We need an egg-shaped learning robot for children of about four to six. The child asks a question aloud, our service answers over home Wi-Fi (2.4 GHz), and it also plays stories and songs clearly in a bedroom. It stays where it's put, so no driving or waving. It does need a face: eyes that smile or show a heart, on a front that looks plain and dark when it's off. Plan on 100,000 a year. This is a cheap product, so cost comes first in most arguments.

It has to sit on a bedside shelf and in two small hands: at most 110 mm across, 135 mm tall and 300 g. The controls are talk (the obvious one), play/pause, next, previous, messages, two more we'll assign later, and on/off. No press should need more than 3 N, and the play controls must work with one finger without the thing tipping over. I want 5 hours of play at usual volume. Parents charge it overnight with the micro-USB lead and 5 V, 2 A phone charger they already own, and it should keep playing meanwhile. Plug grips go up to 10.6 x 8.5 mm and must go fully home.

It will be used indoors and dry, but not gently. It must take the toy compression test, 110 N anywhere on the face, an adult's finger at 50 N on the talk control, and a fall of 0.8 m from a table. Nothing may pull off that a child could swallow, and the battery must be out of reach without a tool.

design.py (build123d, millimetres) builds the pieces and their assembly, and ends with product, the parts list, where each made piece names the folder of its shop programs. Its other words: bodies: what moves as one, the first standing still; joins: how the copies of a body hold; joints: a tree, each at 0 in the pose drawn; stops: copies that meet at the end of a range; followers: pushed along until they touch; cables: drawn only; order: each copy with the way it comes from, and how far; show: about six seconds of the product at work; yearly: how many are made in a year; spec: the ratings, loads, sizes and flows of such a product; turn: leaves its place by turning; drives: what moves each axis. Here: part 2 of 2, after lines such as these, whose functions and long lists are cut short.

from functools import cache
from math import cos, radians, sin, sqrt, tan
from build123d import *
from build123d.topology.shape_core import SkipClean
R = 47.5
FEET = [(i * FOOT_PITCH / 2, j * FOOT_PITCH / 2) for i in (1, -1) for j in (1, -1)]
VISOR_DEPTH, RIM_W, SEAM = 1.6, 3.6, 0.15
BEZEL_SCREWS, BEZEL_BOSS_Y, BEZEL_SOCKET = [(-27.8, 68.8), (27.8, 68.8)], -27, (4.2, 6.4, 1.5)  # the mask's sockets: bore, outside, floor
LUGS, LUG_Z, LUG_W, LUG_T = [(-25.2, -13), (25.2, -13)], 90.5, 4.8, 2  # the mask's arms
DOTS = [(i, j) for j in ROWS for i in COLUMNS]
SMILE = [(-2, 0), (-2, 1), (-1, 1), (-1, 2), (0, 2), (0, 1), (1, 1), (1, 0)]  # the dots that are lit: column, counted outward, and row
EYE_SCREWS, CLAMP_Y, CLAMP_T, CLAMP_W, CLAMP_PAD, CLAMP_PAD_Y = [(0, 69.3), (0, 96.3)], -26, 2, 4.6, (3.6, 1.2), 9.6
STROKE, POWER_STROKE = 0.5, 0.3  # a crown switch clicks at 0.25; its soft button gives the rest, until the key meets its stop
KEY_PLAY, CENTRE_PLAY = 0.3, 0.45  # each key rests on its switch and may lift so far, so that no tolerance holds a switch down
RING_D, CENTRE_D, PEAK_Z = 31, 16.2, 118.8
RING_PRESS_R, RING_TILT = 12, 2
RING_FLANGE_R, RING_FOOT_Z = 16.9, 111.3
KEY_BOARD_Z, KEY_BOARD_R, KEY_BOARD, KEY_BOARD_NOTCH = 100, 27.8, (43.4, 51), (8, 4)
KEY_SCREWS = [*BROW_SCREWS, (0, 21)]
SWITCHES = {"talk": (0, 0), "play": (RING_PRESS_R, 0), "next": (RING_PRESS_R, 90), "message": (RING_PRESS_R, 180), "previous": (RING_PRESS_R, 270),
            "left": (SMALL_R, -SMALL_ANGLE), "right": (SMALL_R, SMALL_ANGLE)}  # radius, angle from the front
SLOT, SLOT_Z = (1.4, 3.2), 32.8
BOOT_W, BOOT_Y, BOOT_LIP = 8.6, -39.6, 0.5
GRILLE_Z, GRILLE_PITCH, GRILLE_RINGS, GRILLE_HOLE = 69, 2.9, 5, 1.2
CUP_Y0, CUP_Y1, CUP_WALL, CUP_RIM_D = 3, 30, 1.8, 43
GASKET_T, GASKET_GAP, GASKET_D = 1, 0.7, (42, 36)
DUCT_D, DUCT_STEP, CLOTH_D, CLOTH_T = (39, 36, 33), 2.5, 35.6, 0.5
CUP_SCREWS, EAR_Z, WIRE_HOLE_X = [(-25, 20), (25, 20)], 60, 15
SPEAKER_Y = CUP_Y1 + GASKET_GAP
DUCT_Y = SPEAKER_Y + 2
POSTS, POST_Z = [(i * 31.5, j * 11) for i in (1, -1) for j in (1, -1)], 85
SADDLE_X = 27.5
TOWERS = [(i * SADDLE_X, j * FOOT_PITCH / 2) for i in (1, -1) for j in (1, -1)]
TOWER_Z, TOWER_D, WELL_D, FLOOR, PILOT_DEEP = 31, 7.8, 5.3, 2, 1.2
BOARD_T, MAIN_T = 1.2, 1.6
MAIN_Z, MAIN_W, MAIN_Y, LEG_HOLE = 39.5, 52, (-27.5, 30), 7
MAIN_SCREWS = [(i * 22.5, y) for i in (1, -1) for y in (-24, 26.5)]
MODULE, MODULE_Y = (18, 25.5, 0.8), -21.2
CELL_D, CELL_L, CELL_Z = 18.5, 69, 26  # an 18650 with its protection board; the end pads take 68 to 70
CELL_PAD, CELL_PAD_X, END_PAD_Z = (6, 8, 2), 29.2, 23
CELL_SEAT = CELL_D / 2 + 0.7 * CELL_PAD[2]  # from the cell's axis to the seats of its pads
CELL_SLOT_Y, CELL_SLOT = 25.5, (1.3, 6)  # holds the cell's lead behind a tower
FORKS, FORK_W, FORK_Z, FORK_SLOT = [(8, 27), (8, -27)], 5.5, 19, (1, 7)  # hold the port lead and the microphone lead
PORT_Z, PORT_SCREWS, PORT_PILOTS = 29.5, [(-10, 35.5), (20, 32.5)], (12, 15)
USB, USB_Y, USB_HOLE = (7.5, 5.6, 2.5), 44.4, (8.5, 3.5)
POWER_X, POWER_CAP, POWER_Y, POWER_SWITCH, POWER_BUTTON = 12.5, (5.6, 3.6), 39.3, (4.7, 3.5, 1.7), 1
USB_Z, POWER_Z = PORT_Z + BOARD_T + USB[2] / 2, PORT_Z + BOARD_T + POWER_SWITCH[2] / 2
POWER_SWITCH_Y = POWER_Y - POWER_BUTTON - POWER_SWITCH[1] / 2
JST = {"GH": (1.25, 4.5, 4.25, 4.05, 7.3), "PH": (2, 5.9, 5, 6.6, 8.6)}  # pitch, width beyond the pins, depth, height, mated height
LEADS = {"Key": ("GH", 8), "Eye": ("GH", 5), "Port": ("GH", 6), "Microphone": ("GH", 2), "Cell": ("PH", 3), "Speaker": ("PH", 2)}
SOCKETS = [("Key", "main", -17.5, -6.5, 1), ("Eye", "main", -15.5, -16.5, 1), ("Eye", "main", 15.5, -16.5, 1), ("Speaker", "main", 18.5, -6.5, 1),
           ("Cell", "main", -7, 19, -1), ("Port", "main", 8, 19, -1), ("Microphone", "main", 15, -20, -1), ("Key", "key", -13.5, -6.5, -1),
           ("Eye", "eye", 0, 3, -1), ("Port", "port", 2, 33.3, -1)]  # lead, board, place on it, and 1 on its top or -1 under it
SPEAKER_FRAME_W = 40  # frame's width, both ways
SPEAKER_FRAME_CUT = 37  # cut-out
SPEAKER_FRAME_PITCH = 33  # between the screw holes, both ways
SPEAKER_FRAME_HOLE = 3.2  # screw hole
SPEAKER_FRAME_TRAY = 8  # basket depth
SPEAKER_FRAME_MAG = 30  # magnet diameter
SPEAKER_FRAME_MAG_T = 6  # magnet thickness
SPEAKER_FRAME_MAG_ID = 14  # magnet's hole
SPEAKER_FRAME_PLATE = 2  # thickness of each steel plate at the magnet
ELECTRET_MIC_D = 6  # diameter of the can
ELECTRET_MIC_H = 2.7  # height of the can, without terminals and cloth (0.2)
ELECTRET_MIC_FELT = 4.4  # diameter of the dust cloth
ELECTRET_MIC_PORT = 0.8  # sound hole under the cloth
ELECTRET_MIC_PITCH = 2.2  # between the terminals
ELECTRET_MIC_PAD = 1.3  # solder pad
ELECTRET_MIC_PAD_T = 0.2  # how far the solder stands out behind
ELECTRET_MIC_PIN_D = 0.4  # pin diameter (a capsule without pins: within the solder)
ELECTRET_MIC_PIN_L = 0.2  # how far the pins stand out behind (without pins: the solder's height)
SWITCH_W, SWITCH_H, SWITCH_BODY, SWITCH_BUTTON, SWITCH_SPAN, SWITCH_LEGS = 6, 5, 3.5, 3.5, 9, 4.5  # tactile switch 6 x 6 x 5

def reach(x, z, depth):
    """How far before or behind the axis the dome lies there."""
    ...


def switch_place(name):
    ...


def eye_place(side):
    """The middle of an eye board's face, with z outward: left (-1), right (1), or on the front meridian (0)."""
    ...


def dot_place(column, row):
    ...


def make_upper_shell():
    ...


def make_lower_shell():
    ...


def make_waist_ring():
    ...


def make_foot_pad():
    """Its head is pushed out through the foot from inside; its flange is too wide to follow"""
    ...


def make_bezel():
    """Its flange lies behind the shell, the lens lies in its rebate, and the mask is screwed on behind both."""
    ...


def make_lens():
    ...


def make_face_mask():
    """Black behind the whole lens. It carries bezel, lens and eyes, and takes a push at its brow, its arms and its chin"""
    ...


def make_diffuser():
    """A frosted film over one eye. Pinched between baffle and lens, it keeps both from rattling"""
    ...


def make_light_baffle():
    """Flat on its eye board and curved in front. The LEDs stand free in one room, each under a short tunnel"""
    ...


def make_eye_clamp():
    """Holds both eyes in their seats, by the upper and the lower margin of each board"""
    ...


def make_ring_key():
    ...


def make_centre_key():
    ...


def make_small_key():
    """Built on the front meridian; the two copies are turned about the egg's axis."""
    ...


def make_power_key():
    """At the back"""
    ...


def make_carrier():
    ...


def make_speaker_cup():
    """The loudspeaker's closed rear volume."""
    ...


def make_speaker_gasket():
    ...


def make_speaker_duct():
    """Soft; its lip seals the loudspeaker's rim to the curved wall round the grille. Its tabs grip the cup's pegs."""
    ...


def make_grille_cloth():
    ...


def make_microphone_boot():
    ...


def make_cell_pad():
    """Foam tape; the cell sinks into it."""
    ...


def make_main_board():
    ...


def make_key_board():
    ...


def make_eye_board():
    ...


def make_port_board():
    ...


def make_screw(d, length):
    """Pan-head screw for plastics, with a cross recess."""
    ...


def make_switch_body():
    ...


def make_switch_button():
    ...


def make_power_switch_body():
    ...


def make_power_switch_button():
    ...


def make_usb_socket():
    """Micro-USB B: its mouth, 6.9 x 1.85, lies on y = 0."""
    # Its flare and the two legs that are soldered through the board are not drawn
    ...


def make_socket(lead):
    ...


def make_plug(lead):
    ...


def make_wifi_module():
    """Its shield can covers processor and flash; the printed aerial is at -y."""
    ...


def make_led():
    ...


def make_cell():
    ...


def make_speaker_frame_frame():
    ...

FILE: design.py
def make_speaker_frame_magnet():
    with BuildPart() as magnet:
        with Locations((0, 0, -SPEAKER_FRAME_TRAY - SPEAKER_FRAME_PLATE)):
            Cylinder(SPEAKER_FRAME_MAG / 2, SPEAKER_FRAME_MAG_T, align=(Align.CENTER, Align.CENTER, Align.MAX))
            Cylinder(SPEAKER_FRAME_MAG_ID / 2, SPEAKER_FRAME_MAG_T, align=(Align.CENTER, Align.CENTER, Align.MAX), mode=Mode.SUBTRACT)
        chamfer(magnet.edges().filter_by(GeomType.CIRCLE), 0.5)
    return magnet.part


def make_speaker_frame_cone():
    a, c, low, roll = SPEAKER_FRAME_CUT / 2 - 1.5, SPEAKER_FRAME_MAG_ID / 2 - 1.4, -SPEAKER_FRAME_TRAY + 2.5, 0.08 * SPEAKER_FRAME_W
    with BuildPart() as cone:
        with BuildSketch(Plane.XZ):  # edge, half-round roll, cone and dust cap: one curve drawn twice, 0.4 mm apart
            with BuildLine():
                for z in (0.8, 1.2):
                    Line((a + 1.5, z), (a - 0.5, z))
                    ThreePointArc((a - 0.5, z), (a - 0.5 - roll / 2, z + 0.35 * roll), (a - 0.5 - roll, z))
                    Line((a - 0.5 - roll, z), (c, low + z))
                    ThreePointArc((c, low + z), (c / 2, low + z + 0.26 * c), (0, low + z + 0.35 * c))
                Line((a + 1.5, 0.8), (a + 1.5, 1.2))
                Line((0, low + 0.35 * c + 0.8), (0, low + 0.35 * c + 1.2))
            make_face()
        revolve(axis=Axis.Z)
        with BuildSketch(Plane.XY.offset(0.8)):  # the card ring that holds the edge down
            Circle(SPEAKER_FRAME_W / 2 - 0.5)
            Circle(a + 0.5, mode=Mode.SUBTRACT)
            with GridLocations(SPEAKER_FRAME_PITCH, SPEAKER_FRAME_PITCH, 2, 2):
                Circle(SPEAKER_FRAME_HOLE, mode=Mode.SUBTRACT)
        extrude(amount=1.2)
    return cone.part


def make_speaker_frame_terminals():
    inner = SPEAKER_FRAME_MAG / 2 - 0.9
    long = min(SPEAKER_FRAME_CUT / 2 - 0.8, SPEAKER_FRAME_MAG / 2 + 8) - inner  # so that the tags pass the cut-out
    with BuildPart() as terminals:
        with Locations((0, -inner, -SPEAKER_FRAME_TRAY)):
            Box(10, 2.8, 1, align=(Align.CENTER, Align.MAX, Align.MAX))  # fibre board under the bowl's floor
        with Locations((-3, -inner, -SPEAKER_FRAME_TRAY - 1), (3, -inner, -SPEAKER_FRAME_TRAY - 1)):
            Box(2.4, long, 0.5, align=(Align.CENTER, Align.MAX, Align.MAX))
    return terminals.part


def make_electret_mic_can():
    with BuildPart() as can:
        Cylinder(ELECTRET_MIC_D / 2, ELECTRET_MIC_H, align=(Align.CENTER, Align.CENTER, Align.MIN))
        fillet(can.edges().group_by(Axis.Z)[-1], 0.25)
        fillet(can.edges().group_by(Axis.Z)[0], 0.15)  # the edge is rolled over the board
        Cylinder(ELECTRET_MIC_D / 2 - 0.6, 0.2, align=(Align.CENTER, Align.CENTER, Align.MIN), mode=Mode.SUBTRACT)
        with Locations((0, 0, 0.2)):
            Cylinder(ELECTRET_MIC_D / 2 - 0.2, ELECTRET_MIC_H - 0.4, align=(Align.CENTER, Align.CENTER, Align.MIN), mode=Mode.SUBTRACT)
        with Locations((0, 0, ELECTRET_MIC_H)):
            Cylinder(ELECTRET_MIC_PORT / 2, 1, mode=Mode.SUBTRACT)
    return can.part


def make_electret_mic_cloth():
    with BuildPart() as cloth:
        with Locations((0, 0, ELECTRET_MIC_H)):
            Cylinder(ELECTRET_MIC_FELT / 2, 0.2, align=(Align.CENTER, Align.CENTER, Align.MIN))
    return cloth.part


def make_electret_mic_board():
    with BuildPart() as board:
        with Locations((0, 0, 0.2)):
            Cylinder(ELECTRET_MIC_D / 2 - 0.2, 0.4, align=(Align.CENTER, Align.CENTER, Align.MIN))
    return board.part


def make_electret_mic_terminals():
    with BuildPart() as terminals:
        with Locations((-ELECTRET_MIC_PITCH / 2, 0, 0.2), (ELECTRET_MIC_PITCH / 2, 0, 0.2)):
            Cylinder(ELECTRET_MIC_PAD / 2, ELECTRET_MIC_PAD_T + 0.2, align=(Align.CENTER, Align.CENTER, Align.MAX))
            Cylinder(ELECTRET_MIC_PIN_D / 2, ELECTRET_MIC_PIN_L + 0.2, align=(Align.CENTER, Align.CENTER, Align.MAX))
        with Locations((ELECTRET_MIC_PITCH / 2, 0, 0.2)):  # the track that joins ground to the can
            Box(ELECTRET_MIC_D / 2 - 0.6 - ELECTRET_MIC_PITCH / 2, ELECTRET_MIC_PAD / 2, 0.05, align=(Align.MIN, Align.CENTER, Align.MAX))
    return terminals.part


# ---- Places.

EYES = [eye_place(side) for side in (-1, 1)]
BOARDS = {"main": ([Pos(0, 0, MAIN_Z)], MAIN_T), "key": ([Pos(0, 0, KEY_BOARD_Z - BOARD_T)], BOARD_T), "port": ([Pos(0, 0, PORT_Z)], BOARD_T),
          "eye": ([eye * Pos(0, 0, -BOARD_T) for eye in EYES], BOARD_T)}
LIT = [eye_place(side) * dot_place(side * i, j) for side in (-1, 1) for i, j in SMILE]
DARK = [eye_place(side) * dot_place(side * i, j) for side in (-1, 1) for i, j in DOTS if (i, j) not in SMILE]
UPSIDE_DOWN, TO_BACK, TO_FRONT = Rot(0, 180, 0), Rot(-90, 0, 0), Rot(90, 0, 0)
SPEAKER_AT = Pos(0, SPEAKER_Y, GRILLE_Z) * TO_BACK * Rot(0, 0, 90)
MICROPHONE_AT = Pos(0, BOOT_Y - BOOT_LIP, SLOT_Z) * TO_FRONT
POWER_SWITCH_AT = Pos(POWER_X, POWER_SWITCH_Y, PORT_Z + BOARD_T)


def socket_places(lead):
    under = Rot(180, 0, 0) if lead in ("Key", "Eye") else UPSIDE_DOWN  # a ribbon has pin 1 on the same side at both ends
    return [place * (Pos(x, y, BOARDS[board][1]) if side > 0 else Pos(x, y, 0) * under) for name, board, x, y, side in SOCKETS if name == lead for place in BOARDS[board][0]]


if __name__ == "__main__":
    small_screw, big_screw, small_key, pad, cell_pad, led = make_screw(2, 6), make_screw(2.6, 8), make_small_key(), make_foot_pad(), make_cell_pad(), make_led()
    long_screw, switch, button = make_screw(2, 8), make_switch_body(), make_switch_button()
    diffuser, baffle, eye_board = make_diffuser(), make_light_baffle(), make_eye_board()
    sockets, plugs = {lead: make_socket(lead) for lead in LEADS}, {lead: make_plug(lead) for lead in LEADS}
    assembly = Compound(children=[
        Location() * make_lower_shell(),  # Lower shell-1
        Location() * make_upper_shell(),  # Upper shell-1
        Location() * make_waist_ring(),  # Waist ring-1
        *[Pos(x, y) * pad for x, y in FEET],  # Foot pad
        Location() * make_bezel(),  # Bezel-1
        Location() * make_lens(),  # Lens-1
        Location() * make_face_mask(),  # Face mask-1
        *[eye * diffuser for eye in EYES],  # Diffuser
        *[eye * baffle for eye in EYES],  # Light baffle
        *[place * eye_board for place in BOARDS["eye"][0]],  # Eye board
        *[place * led for place in LIT],  # Eye LED
        *[place * led for place in DARK],  # Unlit eye LED
        Location() * make_eye_clamp(),  # Eye clamp-1
        Location() * make_ring_key(),  # Ring key-1
        Location() * make_centre_key(),  # Centre key-1
        *[Rot(0, 0, SWITCHES[side][1]) * small_key for side in ("left", "right")],  # Small key
        BOARDS["key"][0][0] * make_key_board(),  # Key board-1
        *[Pos(0, 0, KEY_BOARD_Z) * switch_place(name) * switch for name in SWITCHES],  # Switch body
        *[Pos(0, 0, KEY_BOARD_Z) * switch_place(name) * button for name in SWITCHES],  # Switch button
        Location() * make_carrier(),  # Carrier-1
        BOARDS["main"][0][0] * make_main_board(),  # Main board-1
        Pos(0, MODULE_Y, MAIN_Z + MAIN_T) * make_wifi_module(),  # WiFi module-1
        Location() * make_speaker_cup(),  # Speaker cup-1
        Pos(0, CUP_Y1 - (GASKET_T - GASKET_GAP) / 2, GRILLE_Z) * TO_BACK * make_speaker_gasket(),  # Speaker gasket-1
        SPEAKER_AT * make_speaker_frame_frame(),  # Speaker frame-1
        SPEAKER_AT * make_speaker_frame_magnet(),  # Speaker magnet-1
        SPEAKER_AT * make_speaker_frame_cone(),  # Speaker cone-1
        SPEAKER_AT * make_speaker_frame_terminals(),  # Speaker terminals-1
        Location() * make_speaker_duct(),  # Speaker duct-1
        Pos(0, DUCT_Y + DUCT_STEP - CLOTH_T, GRILLE_Z) * TO_BACK * make_grille_cloth(),  # Grille cloth-1
        Location() * make_microphone_boot(),  # Microphone boot-1
        MICROPHONE_AT * make_electret_mic_can(),  # Microphone can-1
        MICROPHONE_AT * make_electret_mic_cloth(),  # Microphone cloth-1
        MICROPHONE_AT * make_electret_mic_board(),  # Microphone back-1
        MICROPHONE_AT * make_electret_mic_terminals(),  # Microphone terminals-1
        Pos(0, 0, CELL_Z) * Rot(0, 90, 0) * make_cell(),  # Cell-1
        *[Pos(side * CELL_PAD_X, 0, CELL_Z) * Rot(turn, 0, 0) * Pos(0, 0, -CELL_SEAT) * cell_pad for turn in (0, 180) for side in (1, -1)],  # Cell pad
        *[Pos(side * CELL_L / 2, 0, END_PAD_Z) * Rot(0, side * 90, 0) * cell_pad for side in (1, -1)],  # Cell pad
        BOARDS["port"][0][0] * make_port_board(),  # Port board-1
        Pos(0, USB_Y, PORT_Z + BOARD_T) * make_usb_socket(),  # USB socket-1
        POWER_SWITCH_AT * make_power_switch_body(),  # Power switch body-1
        POWER_SWITCH_AT * make_power_switch_button(),  # Power switch button-1
        Location() * make_power_key(),  # Power key-1
        *[place * sockets["Key"] for place in socket_places("Key")],  # Key lead socket
        *[place * plugs["Key"] for place in socket_places("Key")],  # Key lead plug
        *[place * sockets["Eye"] for place in socket_places("Eye")],  # Eye lead socket
        *[place * plugs["Eye"] for place in socket_places("Eye")],  # Eye lead plug
        *[place * sockets["Port"] for place in socket_places("Port")],  # Port lead socket
        *[place * plugs["Port"] for place in socket_places("Port")],  # Port lead plug
        *[place * sockets["Microphone"] for place in socket_places("Microphone")],  # Microphone lead socket
        *[place * plugs["Microphone"] for place in socket_places("Microphone")],  # Microphone lead plug
        *[place * sockets["Cell"] for place in socket_places("Cell")],  # Cell lead socket
        *[place * plugs["Cell"] for place in socket_places("Cell")],  # Cell lead plug
        *[place * sockets["Speaker"] for place in socket_places("Speaker")],  # Speaker lead socket
        *[place * plugs["Speaker"] for place in socket_places("Speaker")],  # Speaker lead plug
        *[Pos(x, CLAMP_Y + CLAMP_T, z) * TO_BACK * small_screw for x, z in EYE_SCREWS],  # Eye board screw
        *[Pos(x, BEZEL_BOSS_Y + BEZEL_SOCKET[2], z) * TO_BACK * small_screw for x, z in BEZEL_SCREWS],  # Bezel screw
        *[Pos(x, y, LUG_Z - LUG_T - 0.08) * UPSIDE_DOWN * long_screw for x, y in LUGS],  # Mask screw
        *[Pos(x, y, KEY_BOARD_Z - BOARD_T) * UPSIDE_DOWN * long_screw for x, y in KEY_SCREWS],  # Key board screw
        *[Pos(x, y, MAIN_Z) * UPSIDE_DOWN * small_screw for x, y in MAIN_SCREWS],  # Main board screw
        *[Pos(x, y, PORT_Z + BOARD_T) * small_screw for x, y in PORT_SCREWS],  # Port board screw
        *[SPEAKER_AT * Pos(i * SPEAKER_FRAME_PITCH / 2, j * SPEAKER_FRAME_PITCH / 2, 0.8) * big_screw for i in (1, -1) for j in (1, -1)],  # Speaker screw
        *[Pos(x, y, EAR_Z + FLOOR + 0.08) * big_screw for x, y in CUP_SCREWS],  # Cup screw
        *[Pos(x, y, POST_Z - FLOOR) * UPSIDE_DOWN * big_screw for x, y in POSTS],  # Carrier screw
        *[Pos(x, y, TOWER_Z - FLOOR) * UPSIDE_DOWN * big_screw for x, y in TOWERS],  # Shell screw
    ])


def copies(name, count):
    return [f"{name}-{k + 1}" for k in range(count)]


def made(name, material, finish, **more):
    return {name: {"folder": name.lower().replace(" ", "_"), "material": material, "finish": finish, **more}}


def bought(name, what, material, finish, grams, **more):
    return {name: {"bought": what, "material": material, "finish": finish, "grams": grams, **more}}


def wire_end(lead, end, pin):
    """Where a wire leaves its plug, and the way out."""
    (family, pins), place = LEADS[lead], socket_places(lead)[end]
    x = ((pins - 1) / 2 - pin) * JST[family][0]
    return tuple((place * Pos(x, 0, JST[family][4])).position), tuple(Plane(place).z_dir)


def cable(d, finish, start, ways, end):
    """From one end to the other through ways, each a point and a direction."""
    return {"d": d, "finish": finish, "through": [["egg", list(point), list(way)] for point, way in (start, *ways, (end[0], [-v for v in end[1]]))]}


def coil(centre, r, heights, angles, side):
    """Ways round a service loop. The wires lie one above another; side: UP or DOWN, for pin 1."""
    steps, sweep = round(abs(angles[1] - angles[0]) / 60), radians(angles[1] - angles[0])
    ways = []
    for k in range(steps + 1):
        a, rise = radians(angles[0]) + sweep * k / steps, heights[1] - heights[0]
        at = (centre[0] + r * cos(a), centre[1] + r * sin(a), heights[0] + rise * k / steps)
        ways.append((at, tuple(Vector(-r * sweep * sin(a), r * sweep * cos(a), rise).normalized()), side))
    return ways


def fold(x, turns):
    """Ways for a ribbon that folds in one upright plane: at each y and z, with its heading in degrees from the back toward the top."""
    return [((x, y, z), (0, cos(radians(heading)), sin(radians(heading))), RIGHT) for y, z, heading in turns]


def harness(lead, colours, ways, d=0.8, soldered=None, plugs=(0, 1)):
    """One wire for each pin, to the second plug or to soldered ends. They lie side by side at each way: a point, a direction, and the side of pin 1."""
    middle = (len(colours) - 1) / 2
    return [cable(d, f"{colour} pvc", wire_end(lead, plugs[0], pin), [(tuple(Vector(at) + Vector(side).normalized() * (middle - pin) * (d + 0.1)), way) for at, way, side in ways],
                  soldered[pin] if soldered else wire_end(lead, plugs[1], pin)) for pin, colour in enumerate(colours)]


YELLOW, SILVER, BLACK = "#f7ee78 plastic", "silver paint", "#050608 plastic"
UP, DOWN, BACK, FRONT, LEFT, RIGHT = [0, 0, 1], [0, 0, -1], [0, 1, 0], [0, -1, 0], [-1, 0, 0], [1, 0, 0]
LOUDSPEAKER = "full-range loudspeaker 40 x 40 x 18, 4 ohm, 3 W"
MICROPHONE = "electret microphone capsule 6 x 2.7, solder pads, -42 dB, with 10 pF and 33 pF against radio"
TACTILE = "tactile switch 6 x 6 x 5 with soft button, surface mount, 1.6 N, clicks at 0.25, travel 0.5"
WHITE_LED = "white LED mini PLCC 2214, 3 V 30 mA"
SIDE_SWITCH = "tactile switch 4.7 x 3.5, side push, surface mount, 1.6 N"
KEY_OF = {"talk": "Centre key-1", "left": "Small key-1", "right": "Small key-2"}
HOUSING_OF = dict(zip(SWITCHES, copies("Switch body", len(SWITCHES))))
SOCKET_BOARDS = [(lead, f"{board.title()} board-{k + 1}") for lead, board, *_ in SOCKETS for k in range(len(BOARDS[board][0]))]
SOCKET_COPIES = [(f"{lead} lead socket-{[s[0] for s in SOCKET_BOARDS[:k + 1]].count(lead)}", board) for k, (lead, board) in enumerate(SOCKET_BOARDS)]
EYE_LEDS = [[f"{name}-{eye * count + k + 1}" for name, count in (("Eye LED", len(LIT) // 2), ("Unlit eye LED", len(DARK) // 2)) for k in range(count)] for eye in (0, 1)]
BEHIND_EYES = [list(-Plane(eye).z_dir) for eye in EYES]
EYE_FOLD = [(-12, 56, 10), (-6, 56, 0), (-2.5, 59.5, 90), (-6, 63, 180), (-19, 63, 180), (-22.5, 66.5, 90), (-19, 70, 0), (-7, 70, 0), (-2.5, 74.5, 90), (-9, 79.5, 170)]
KEY_FOLD = [(-11, 54, 170), (-21, 55, 180), (-25, 59, 90), (-21, 63, 0), (-7, 63, 0), (-3, 67, 90), (-7, 71, 180), (-16, 71, 180), (-20, 75.5, 90), (-12, 82, 25)]

product = {
    "name": "Egg-shaped children's learning robot",
    "yearly": 100000,
    "pieces": {
        **made("Lower shell", "ABS", YELLOW), **made("Upper shell", "ABS", YELLOW), **made("Waist ring", "ABS", SILVER), **made("Bezel", "ABS", SILVER),
        **made("Lens", "PC", "#000208 clear"), **made("Face mask", "ABS", BLACK), **made("Diffuser", "silicone", "clear"), **made("Light baffle", "ABS", BLACK),
        **made("Eye clamp", "ABS", BLACK),
        **made("Ring key", "ABS", YELLOW), **made("Centre key", "ABS", YELLOW), **made("Small key", "ABS", YELLOW), **made("Power key", "ABS", YELLOW),
        **made("Carrier", "ABS", "light grey plastic"), **made("Speaker cup", "ABS", "black plastic"), **made("Speaker duct", "rubber EPDM", "black rubber"),
        **made("Speaker gasket", "foam", "black foam"), **made("Grille cloth", "fabric", "black fabric"), **made("Microphone boot", "silicone", "black rubber"),
        **made("Cell pad", "foam", "black foam"), **made("Foot pad", "rubber EPDM", "#f0e670 rubber"),
        **made("Main board", "FR4", "green"), **made("Key board", "FR4", "green"), **made("Eye board", "FR4", "black"), **made("Port board", "FR4", "green"),
        **bought("Eye LED", WHITE_LED, "epoxy", "#ffffff plastic", 0.008), **bought("Unlit eye LED", WHITE_LED, "epoxy", BLACK, 0.008),
        **bought("Switch body", TACTILE, "pa6", "black plastic", 0.25), **bought("Switch button", TACTILE, "thermoplastic elastomer", "grey plastic", 0.034),
        **bought("Power switch body", SIDE_SWITCH, "pa6", "black plastic", 0.06), **bought("Power switch button", SIDE_SWITCH, "pom", "grey plastic", 0.01),
        **bought("WiFi module", "ESP32-WROOM-32E 2.4 GHz Wi-Fi and Bluetooth module, 3.3 V, with shield can and printed aerial", "circuit board, plated steel", "tin", 2.4),
        **bought("USB socket", "micro-USB B socket Amphenol 10118193-0001LF, with through-hole shell legs, 5 V 1.8 A", "stainless steel", "nickel", 0.25),
        **bought("Speaker frame", LOUDSPEAKER, "zinc steel", "zinc steel", 27), **bought("Speaker magnet", LOUDSPEAKER, "hard ferrite", "black ferrite", 16),
        **bought("Speaker cone", LOUDSPEAKER, "paper", "black paper", 0.8, flexible=True), **bought("Speaker terminals", LOUDSPEAKER, "tinned brass on fibre board", "tin", 0.38),
        **bought("Microphone can", MICROPHONE, "aluminium", "aluminium", 0.16), **bought("Microphone cloth", MICROPHONE, "polyester cloth", "black", 0.001),
        **bought("Microphone back", MICROPHONE, "glass epoxy board", "green", 0.084), **bought("Microphone terminals", MICROPHONE, "tinned copper", "tin", 0.004),
        **bought("Cell", "lithium-ion cell 18650, 3.7 V 2000 mAh, with protection board, NTC thermistor and three leads, 18.5 x 69", "steel can in shrink sleeve", "#1c6fe0 plastic", 46),
        **{f"{lead} lead {part}": {"bought": f"JST {family} {kind}, {pins} pins, keyed, {1 if family == 'GH' else 2} A", "material": "PA66, tinned contacts", "finish": "#efe9d8 plastic", "grams": 0.05 * (pins + 1)}
           for lead, (family, pins) in LEADS.items() for part, kind in (("socket", "board connector"), ("plug", "crimp connector housing"))},
        **{f"{name} screw": {"bought": "TAPPING 2x6"} for name in ("Eye board", "Bezel", "Main board", "Port board")},
        **{f"{name} screw": {"bought": "TAPPING 2x8"} for name in ("Mask", "Key board")},
        **{f"{name} screw": {"bought": "TAPPING 2.6x8"} for name in ("Speaker", "Cup", "Carrier", "Shell")},
    },
    "bodies": {
        "egg": ["Lower shell-1"], "ring key": ["Ring key-1"], "centre key": ["Centre key-1"], "left key": ["Small key-1"], "right key": ["Small key-2"],
        "power key": ["Power key-1"], "power button": ["Power switch button-1"],
        **{f"{name} button": [f"Switch button-{k + 1}"] for k, name in enumerate(SWITCHES)},
    },
    "joins": [
        ["Speaker duct-1", "Speaker cone-1", "glue"], ["Grille cloth-1", "Speaker duct-1", "glue"],
        ["Microphone can-1", "Microphone boot-1", "press"],
        *[[pad, seat, "glue"] for pad, seat in zip(copies("Cell pad", 6), ["Lower shell-1"] * 2 + ["Carrier-1"] * 2 + ["Cell-1"] * 2)],
        *[[pad, "Lower shell-1", "snap"] for pad in copies("Foot pad", 4)],
        *[[led, board, "solder"] for leds, board in zip(EYE_LEDS, copies("Eye board", 2)) for led in leds],
        *[[switch, "Key board-1", "solder"] for switch in copies("Switch body", len(SWITCHES))],
        ["WiFi module-1", "Main board-1", "solder"], ["USB socket-1", "Port board-1", "solder"], ["Power switch body-1", "Port board-1", "solder"],
        *[[socket, board, "solder"] for socket, board in SOCKET_COPIES],
        *[[socket.replace("socket", "plug"), socket, "press"] for socket, _ in SOCKET_COPIES],
    ],
    "joints": [
        # The ring key has no ball: it rocks on its four switches inside the shell's opening, and its turn is only the play at its rib
        {"name": "ring", "type": "ball", "on": "egg", "moves": "ring key", "at": [0, 0, RING_FOOT_Z + 2], "axis": UP,
         "range": {"tilt": [-RING_TILT, RING_TILT], "lean": [-RING_TILT, RING_TILT], "turn": [-0.7, 0.7]}},
        {"name": "talk", "type": "slide", "on": "ring key", "moves": "centre key", "at": [0, 0, PEAK_Z], "axis": DOWN, "range": [-CENTRE_PLAY, STROKE]},
        *[{"name": side, "type": "slide", "on": "egg", "moves": f"{side} key", "at": list(switch_place(side).position + Vector(0, 0, 112)), "axis": DOWN, "range": [-KEY_PLAY, STROKE]}
          for side in ("left", "right")],
        {"name": "power", "type": "slide", "on": "egg", "moves": "power key", "at": [POWER_X, R - 4, POWER_Z], "axis": FRONT, "range": [-KEY_PLAY, POWER_STROKE]},
        {"name": "power switch", "type": "slide", "on": "egg", "moves": "power button", "at": [POWER_X, POWER_Y, POWER_Z], "axis": FRONT, "range": [0, POWER_STROKE]},
        *[{"name": f"{name} switch", "type": "slide", "on": "egg", "moves": f"{name} button", "at": list(switch_place(name).position + Vector(0, 0, KEY_BOARD_Z + SWITCH_H)),
           "axis": DOWN, "range": [0, STROKE]} for name in SWITCHES],
    ],
    "drives": [],  # no axis has a motor: a finger works each key
    "stops": [  # the power key stands out by no more than its stroke
        *[{"joint": name, "at": STROKE, "between": [key, HOUSING_OF[name]]} for name, key in KEY_OF.items()],
        *[{"joint": f"ring.{way}", "at": end * RING_TILT, "between": ["Ring key-1", HOUSING_OF[name]]}
          for way, end, name in (("tilt", -1, "previous"), ("tilt", 1, "next"), ("lean", -1, "play"), ("lean", 1, "message"))],
        {"joint": "talk", "at": -CENTRE_PLAY, "between": ["Centre key-1", "Ring key-1"]},
        *[{"joint": side, "at": -KEY_PLAY, "between": [KEY_OF[side], "Upper shell-1"]} for side in ("left", "right")],
        {"joint": "power", "at": -KEY_PLAY, "between": ["Power key-1", "Lower shell-1"]},
    ],
    "followers": [  # each switch's dome holds its key up and returns it
        *[{"joint": f"{name} switch", "between": [f"Switch button-{k + 1}", KEY_OF.get(name, "Ring key-1")], "toward": -1} for k, name in enumerate(SWITCHES)],
        {"joint": "power switch", "between": ["Power switch button-1", "Power key-1"], "toward": -1},
    ],

    # Rails: VBUS, 5 V 1.2 A from the USB socket, by the port lead, feeds the charger (0.5 A) and, through a diode, VSYS. VBAT, 3.7 V 1.5 A peak from the
    # protected cell, by the cell lead (plus, minus, thermistor), feeds VSYS only while no charger is plugged in. VON is VSYS behind the main switch, which the
    # power key closes (port lead) and the module holds; off, the cell gives about 15 microamps, and 8 s on the key reset a module that hangs.
    # From VON: 3V3, 0.6 A, for module, flash and the codec's logic; 3V0, 30 mA, for the codec's converters and the microphone's bias.
    # Loudspeaker: 24-bit codec and class-D amplifier on VON, speaker lead. Microphone: the codec's balanced input, microphone lead. Eyes: a constant-current
    # matrix driver on each board, on VON, by one eye lead each. Seven keys: module inputs, key lead. There is no motor, so no stop button.
    # The leads between base, chassis and head are long enough to be plugged with these 50 mm apart. Key lead and eye leads are ribbons, which fold only
    # fore and aft, between the carrier's props and posts; cell, port and microphone leads are pressed into slots of the lower shell.
    # The speaker lead is pushed through the cup's hole until its ends stand 50 mm out of the cup, soldered, and drawn back.
    # The microphone's pair is twisted, and spots of glue hold the leads in their slots and at their soldered ends; neither is drawn
    "cables": [
        *harness("Key", ["grey"] * 7 + ["black"], fold(-21, KEY_FOLD)),
        *[wire for eye, side in enumerate((-1, 1)) for wire in harness("Eye", ["red", "black"] + ["white"] * 3, fold(side * 12.5, EYE_FOLD), plugs=(eye, eye + 2))],
        *harness("Port", ["red", "red", "white", "black", "black", "black"], [((3.5, 23, 26.5), (-0.8, 0.3, -0.5), (-0.6, -0.3, 0.7)), *coil((2, 18.5), 6, (23, 15), (180, 720), UP),
                                                                              ((*FORKS[0], 15), BACK, UP), ((5, 31.5, 17), (-0.7, 0.5, 0.5), (-1, -0.6, 0.6))]),
        *harness("Speaker", ["red", "black"], [*coil((21, -11), 5, (57, 68), (60, -540), DOWN), ((WIRE_HOLE_X, CUP_Y0 - 1, GRILLE_Z), BACK, DOWN),
                                               ((WIRE_HOLE_X, CUP_Y0 + 3, GRILLE_Z), BACK, DOWN), ((16.6, 13, GRILLE_Z), BACK, DOWN)], 1,
                 [((16.6, SPEAKER_Y - 9.5, GRILLE_Z + z), FRONT) for z in (-3, 3)]),
        *harness("Microphone", ["red", "black"], [((12, -22, 24), (-0.6, -0.4, -0.7), (-0.8, 0, 0.5)), *coil((2, -18.5), 6, (20, 14), (-90, -720), UP), ((FORKS[1][0], FORKS[1][1], 14.5), FRONT, UP),
                                                  ((3, -33, 24), (-0.3, -0.2, 1), LEFT)], 0.8,
                 [((side * ELECTRET_MIC_PITCH / 2, BOOT_Y - BOOT_LIP + ELECTRET_MIC_PAD_T, SLOT_Z), BACK) for side in (-1, 1)]),
        *harness("Cell", ["red", "black", "white"], [*coil((-14, 19), 5.5, (22, 13), (-60, -540), UP), ((-21.5, 25, 21), (-0.3, 0.2, 1), (1, -0.5, 0.4)),
                                                     ((-SADDLE_X, CELL_SLOT_Y, 27.5), LEFT, UP), ((-35.5, 17, 29), (-0.4, -1, 0.1), UP), ((-39.8, 6, 31.5), (-0.1, -1, 0), UP)], 1.2,
                 [((-CELL_L / 2, 0, CELL_Z + z), LEFT) for z in (6.8, 5.5, 4.2)]),
    ],
    "order": [
        {"group": "key board", "steps": [
            {"put": ["Key board-1"]},
            *[{"put": [f"Switch body-{k + 1}", f"Switch button-{k + 1}"], "from": UP, "travel": 10} for k in range(len(SWITCHES))],
            {"put": ["Key lead socket-2"], "from": DOWN, "travel": 10}, {"put": ["Key lead plug-2"], "from": DOWN, "travel": 10}]},
        *[{"group": f"eye board {eye + 1}", "steps": [
            {"put": [f"Eye board-{eye + 1}"]}, {"put": EYE_LEDS[eye], "from": [-v for v in behind], "travel": 5},
            {"put": [f"Eye lead socket-{eye + 3}"], "from": behind, "travel": 10}]} for eye, behind in enumerate(BEHIND_EYES)],
        {"group": "face", "steps": [
            {"put": ["Bezel-1"]}, {"put": ["Lens-1"], "from": BACK, "travel": 30}, {"put": ["Face mask-1"], "from": BACK, "travel": 30},
            {"put": copies("Bezel screw", 2), "from": BACK, "travel": 30},
            *[{"put": [part], "path": [[4 * v for v in behind], [0, 30, 0]]}
              for eye, behind in enumerate(BEHIND_EYES) for part in (f"Diffuser-{eye + 1}", f"Light baffle-{eye + 1}", f"@eye board {eye + 1}")],
            {"put": ["Eye clamp-1"], "from": BACK, "travel": 30}, {"put": copies("Eye board screw", 2), "from": BACK, "travel": 30},
            *[{"put": [f"Eye lead plug-{eye + 3}"], "path": [[5 * v for v in behind], [0, 20, 0]]} for eye, behind in enumerate(BEHIND_EYES)]]},
        {"group": "head", "steps": [
            {"put": ["Upper shell-1"]},
            {"put": ["@face"], "path": [[0, 1.4, 0], [0, 0, -75]]}, {"put": copies("Mask screw", 2), "from": DOWN, "travel": 60},
            {"put": ["Ring key-1", *copies("Small key", 2)], "from": DOWN, "travel": 80}, {"put": ["Centre key-1"], "from": DOWN, "travel": 80},
            {"put": ["@key board"], "path": [[0, 0, -5.3], [0, 6, 0], [0, 0, -65]]}, {"put": copies("Key board screw", 3), "from": DOWN, "travel": 70}]},
        {"group": "main board", "steps": [
            {"put": ["Main board-1"]},
            {"put": ["WiFi module-1", "Key lead socket-1", *copies("Eye lead socket", 2), "Speaker lead socket-1"], "from": UP, "travel": 10},
            {"put": ["Cell lead socket-1", "Port lead socket-1", "Microphone lead socket-1"], "from": DOWN, "travel": 10}]},
        {"group": "speaker box", "steps": [
            {"put": ["Speaker cup-1"]}, {"put": ["Speaker gasket-1"], "from": BACK, "travel": 10},
            {"put": ["Speaker frame-1", "Speaker magnet-1", "Speaker cone-1", "Speaker terminals-1"], "from": BACK, "travel": 25},
            {"put": copies("Speaker screw", 4), "from": BACK, "travel": 15},
            {"group": "duct", "steps": [{"put": ["Speaker duct-1"]}, {"put": ["Grille cloth-1"], "from": FRONT, "travel": 10}]},
            {"put": ["@duct"], "from": BACK, "travel": 10}]},
        {"group": "chassis", "steps": [
            {"put": ["Carrier-1"]}, {"put": copies("Cell pad", 4)[2:], "from": DOWN, "travel": 15},
            {"put": ["@main board"], "from": DOWN, "travel": 25}, {"put": copies("Main board screw", 4), "from": DOWN, "travel": 20},
            {"put": ["@speaker box"], "path": [[0, 0, 5], [0, 45, 0]]}, {"put": copies("Cup screw", 2), "from": UP, "travel": 40},
            {"put": ["Key lead plug-1", *copies("Eye lead plug", 2), "Speaker lead plug-1"], "from": UP, "travel": 60}]},
        {"group": "port board", "steps": [
            {"put": ["Port board-1"]}, {"put": ["USB socket-1"], "from": UP, "travel": 10},
            {"put": ["Power switch body-1", "Power switch button-1"], "from": UP, "travel": 10},
            {"put": ["Port lead socket-2"], "from": DOWN, "travel": 10}, {"put": ["Port lead plug-2"], "from": DOWN, "travel": 10}]},
        {"group": "microphone", "steps": [
            {"put": ["Microphone boot-1"]},
            {"put": ["Microphone can-1", "Microphone cloth-1", "Microphone back-1", "Microphone terminals-1"], "from": BACK, "travel": 10}]},
        {"group": "cell", "steps": [
            {"put": ["Cell-1"]}, {"put": ["Cell pad-5"], "from": RIGHT, "travel": 10}, {"put": ["Cell pad-6"], "from": LEFT, "travel": 10}]},
        {"group": "base", "steps": [
            {"put": ["Lower shell-1"]}, {"put": copies("Foot pad", 4), "from": UP, "travel": 45}, {"put": ["Power key-1"], "path": [[0, -5, 0], [0, 0, 20]]},
            {"put": ["@port board"], "path": [[0, -2.5, 0], [0, 0, 25]]}, {"put": copies("Port board screw", 2), "from": UP, "travel": 20},
            {"put": ["@microphone"], "from": UP, "travel": 20}, {"put": copies("Cell pad", 2), "from": UP, "travel": 30}, {"put": ["@cell"], "from": UP, "travel": 30}]},
        # The chassis goes in a little forward, so that the duct's lip meets the shell only at the end.
        {"put": ["@head"]}, {"put": ["@chassis"], "path": [[0, 0, -6], [0, -0.6, 0], [0, 0, -55]]}, {"put": copies("Carrier screw", 4), "from": DOWN, "travel": 60},
        {"put": ["Waist ring-1"], "from": DOWN, "travel": 20},
        {"put": ["Microphone lead plug-1", "Port lead plug-1", "Cell lead plug-1"], "from": DOWN, "travel": 15},
        {"put": ["@base"], "from": DOWN, "travel": 20}, {"put": copies("Shell screw", 4), "from": DOWN, "travel": 40},
    ],
    "show": [
        {"move": {"power": POWER_STROKE}, "seconds": 0.3}, {"light": True, "seconds": 0.6}, {"move": {"power": 0}, "seconds": 0.3},
        {"move": {"talk": STROKE}, "seconds": 0.8}, {"move": {"talk": 0}, "seconds": 0.4},
        {"move": {"ring.tilt": RING_TILT}, "seconds": 0.4}, {"move": {"ring.tilt": -RING_TILT}, "seconds": 0.5}, {"move": {"ring.tilt": 0}, "seconds": 0.3},
        {"move": {"ring.lean": RING_TILT}, "seconds": 0.4}, {"move": {"ring.lean": -RING_TILT}, "seconds": 0.5}, {"move": {"ring.lean": 0}, "seconds": 0.3},
        {"move": {"left": STROKE}, "seconds": 0.4}, {"move": {"left": 0, "right": STROKE}, "seconds": 0.4}, {"move": {"right": 0}, "seconds": 0.4},
    ],
    "spec": {"size": [95, 95, 120], "grams": 245, "volts": 3.7, "watts": 1.2, "run_hours": 5,
             "loads": [{"on": "Lens-1", "newtons": 110, "way": BACK}, {"on": "Lens-1", "newtons": 110, "way": BACK, "at": [0, -reach(0, 102, VISOR_DEPTH), 102]},
                       {"on": "Centre key-1", "newtons": 50, "way": DOWN}]},  # a toy's compression test, also at the brow; an adult's finger
}
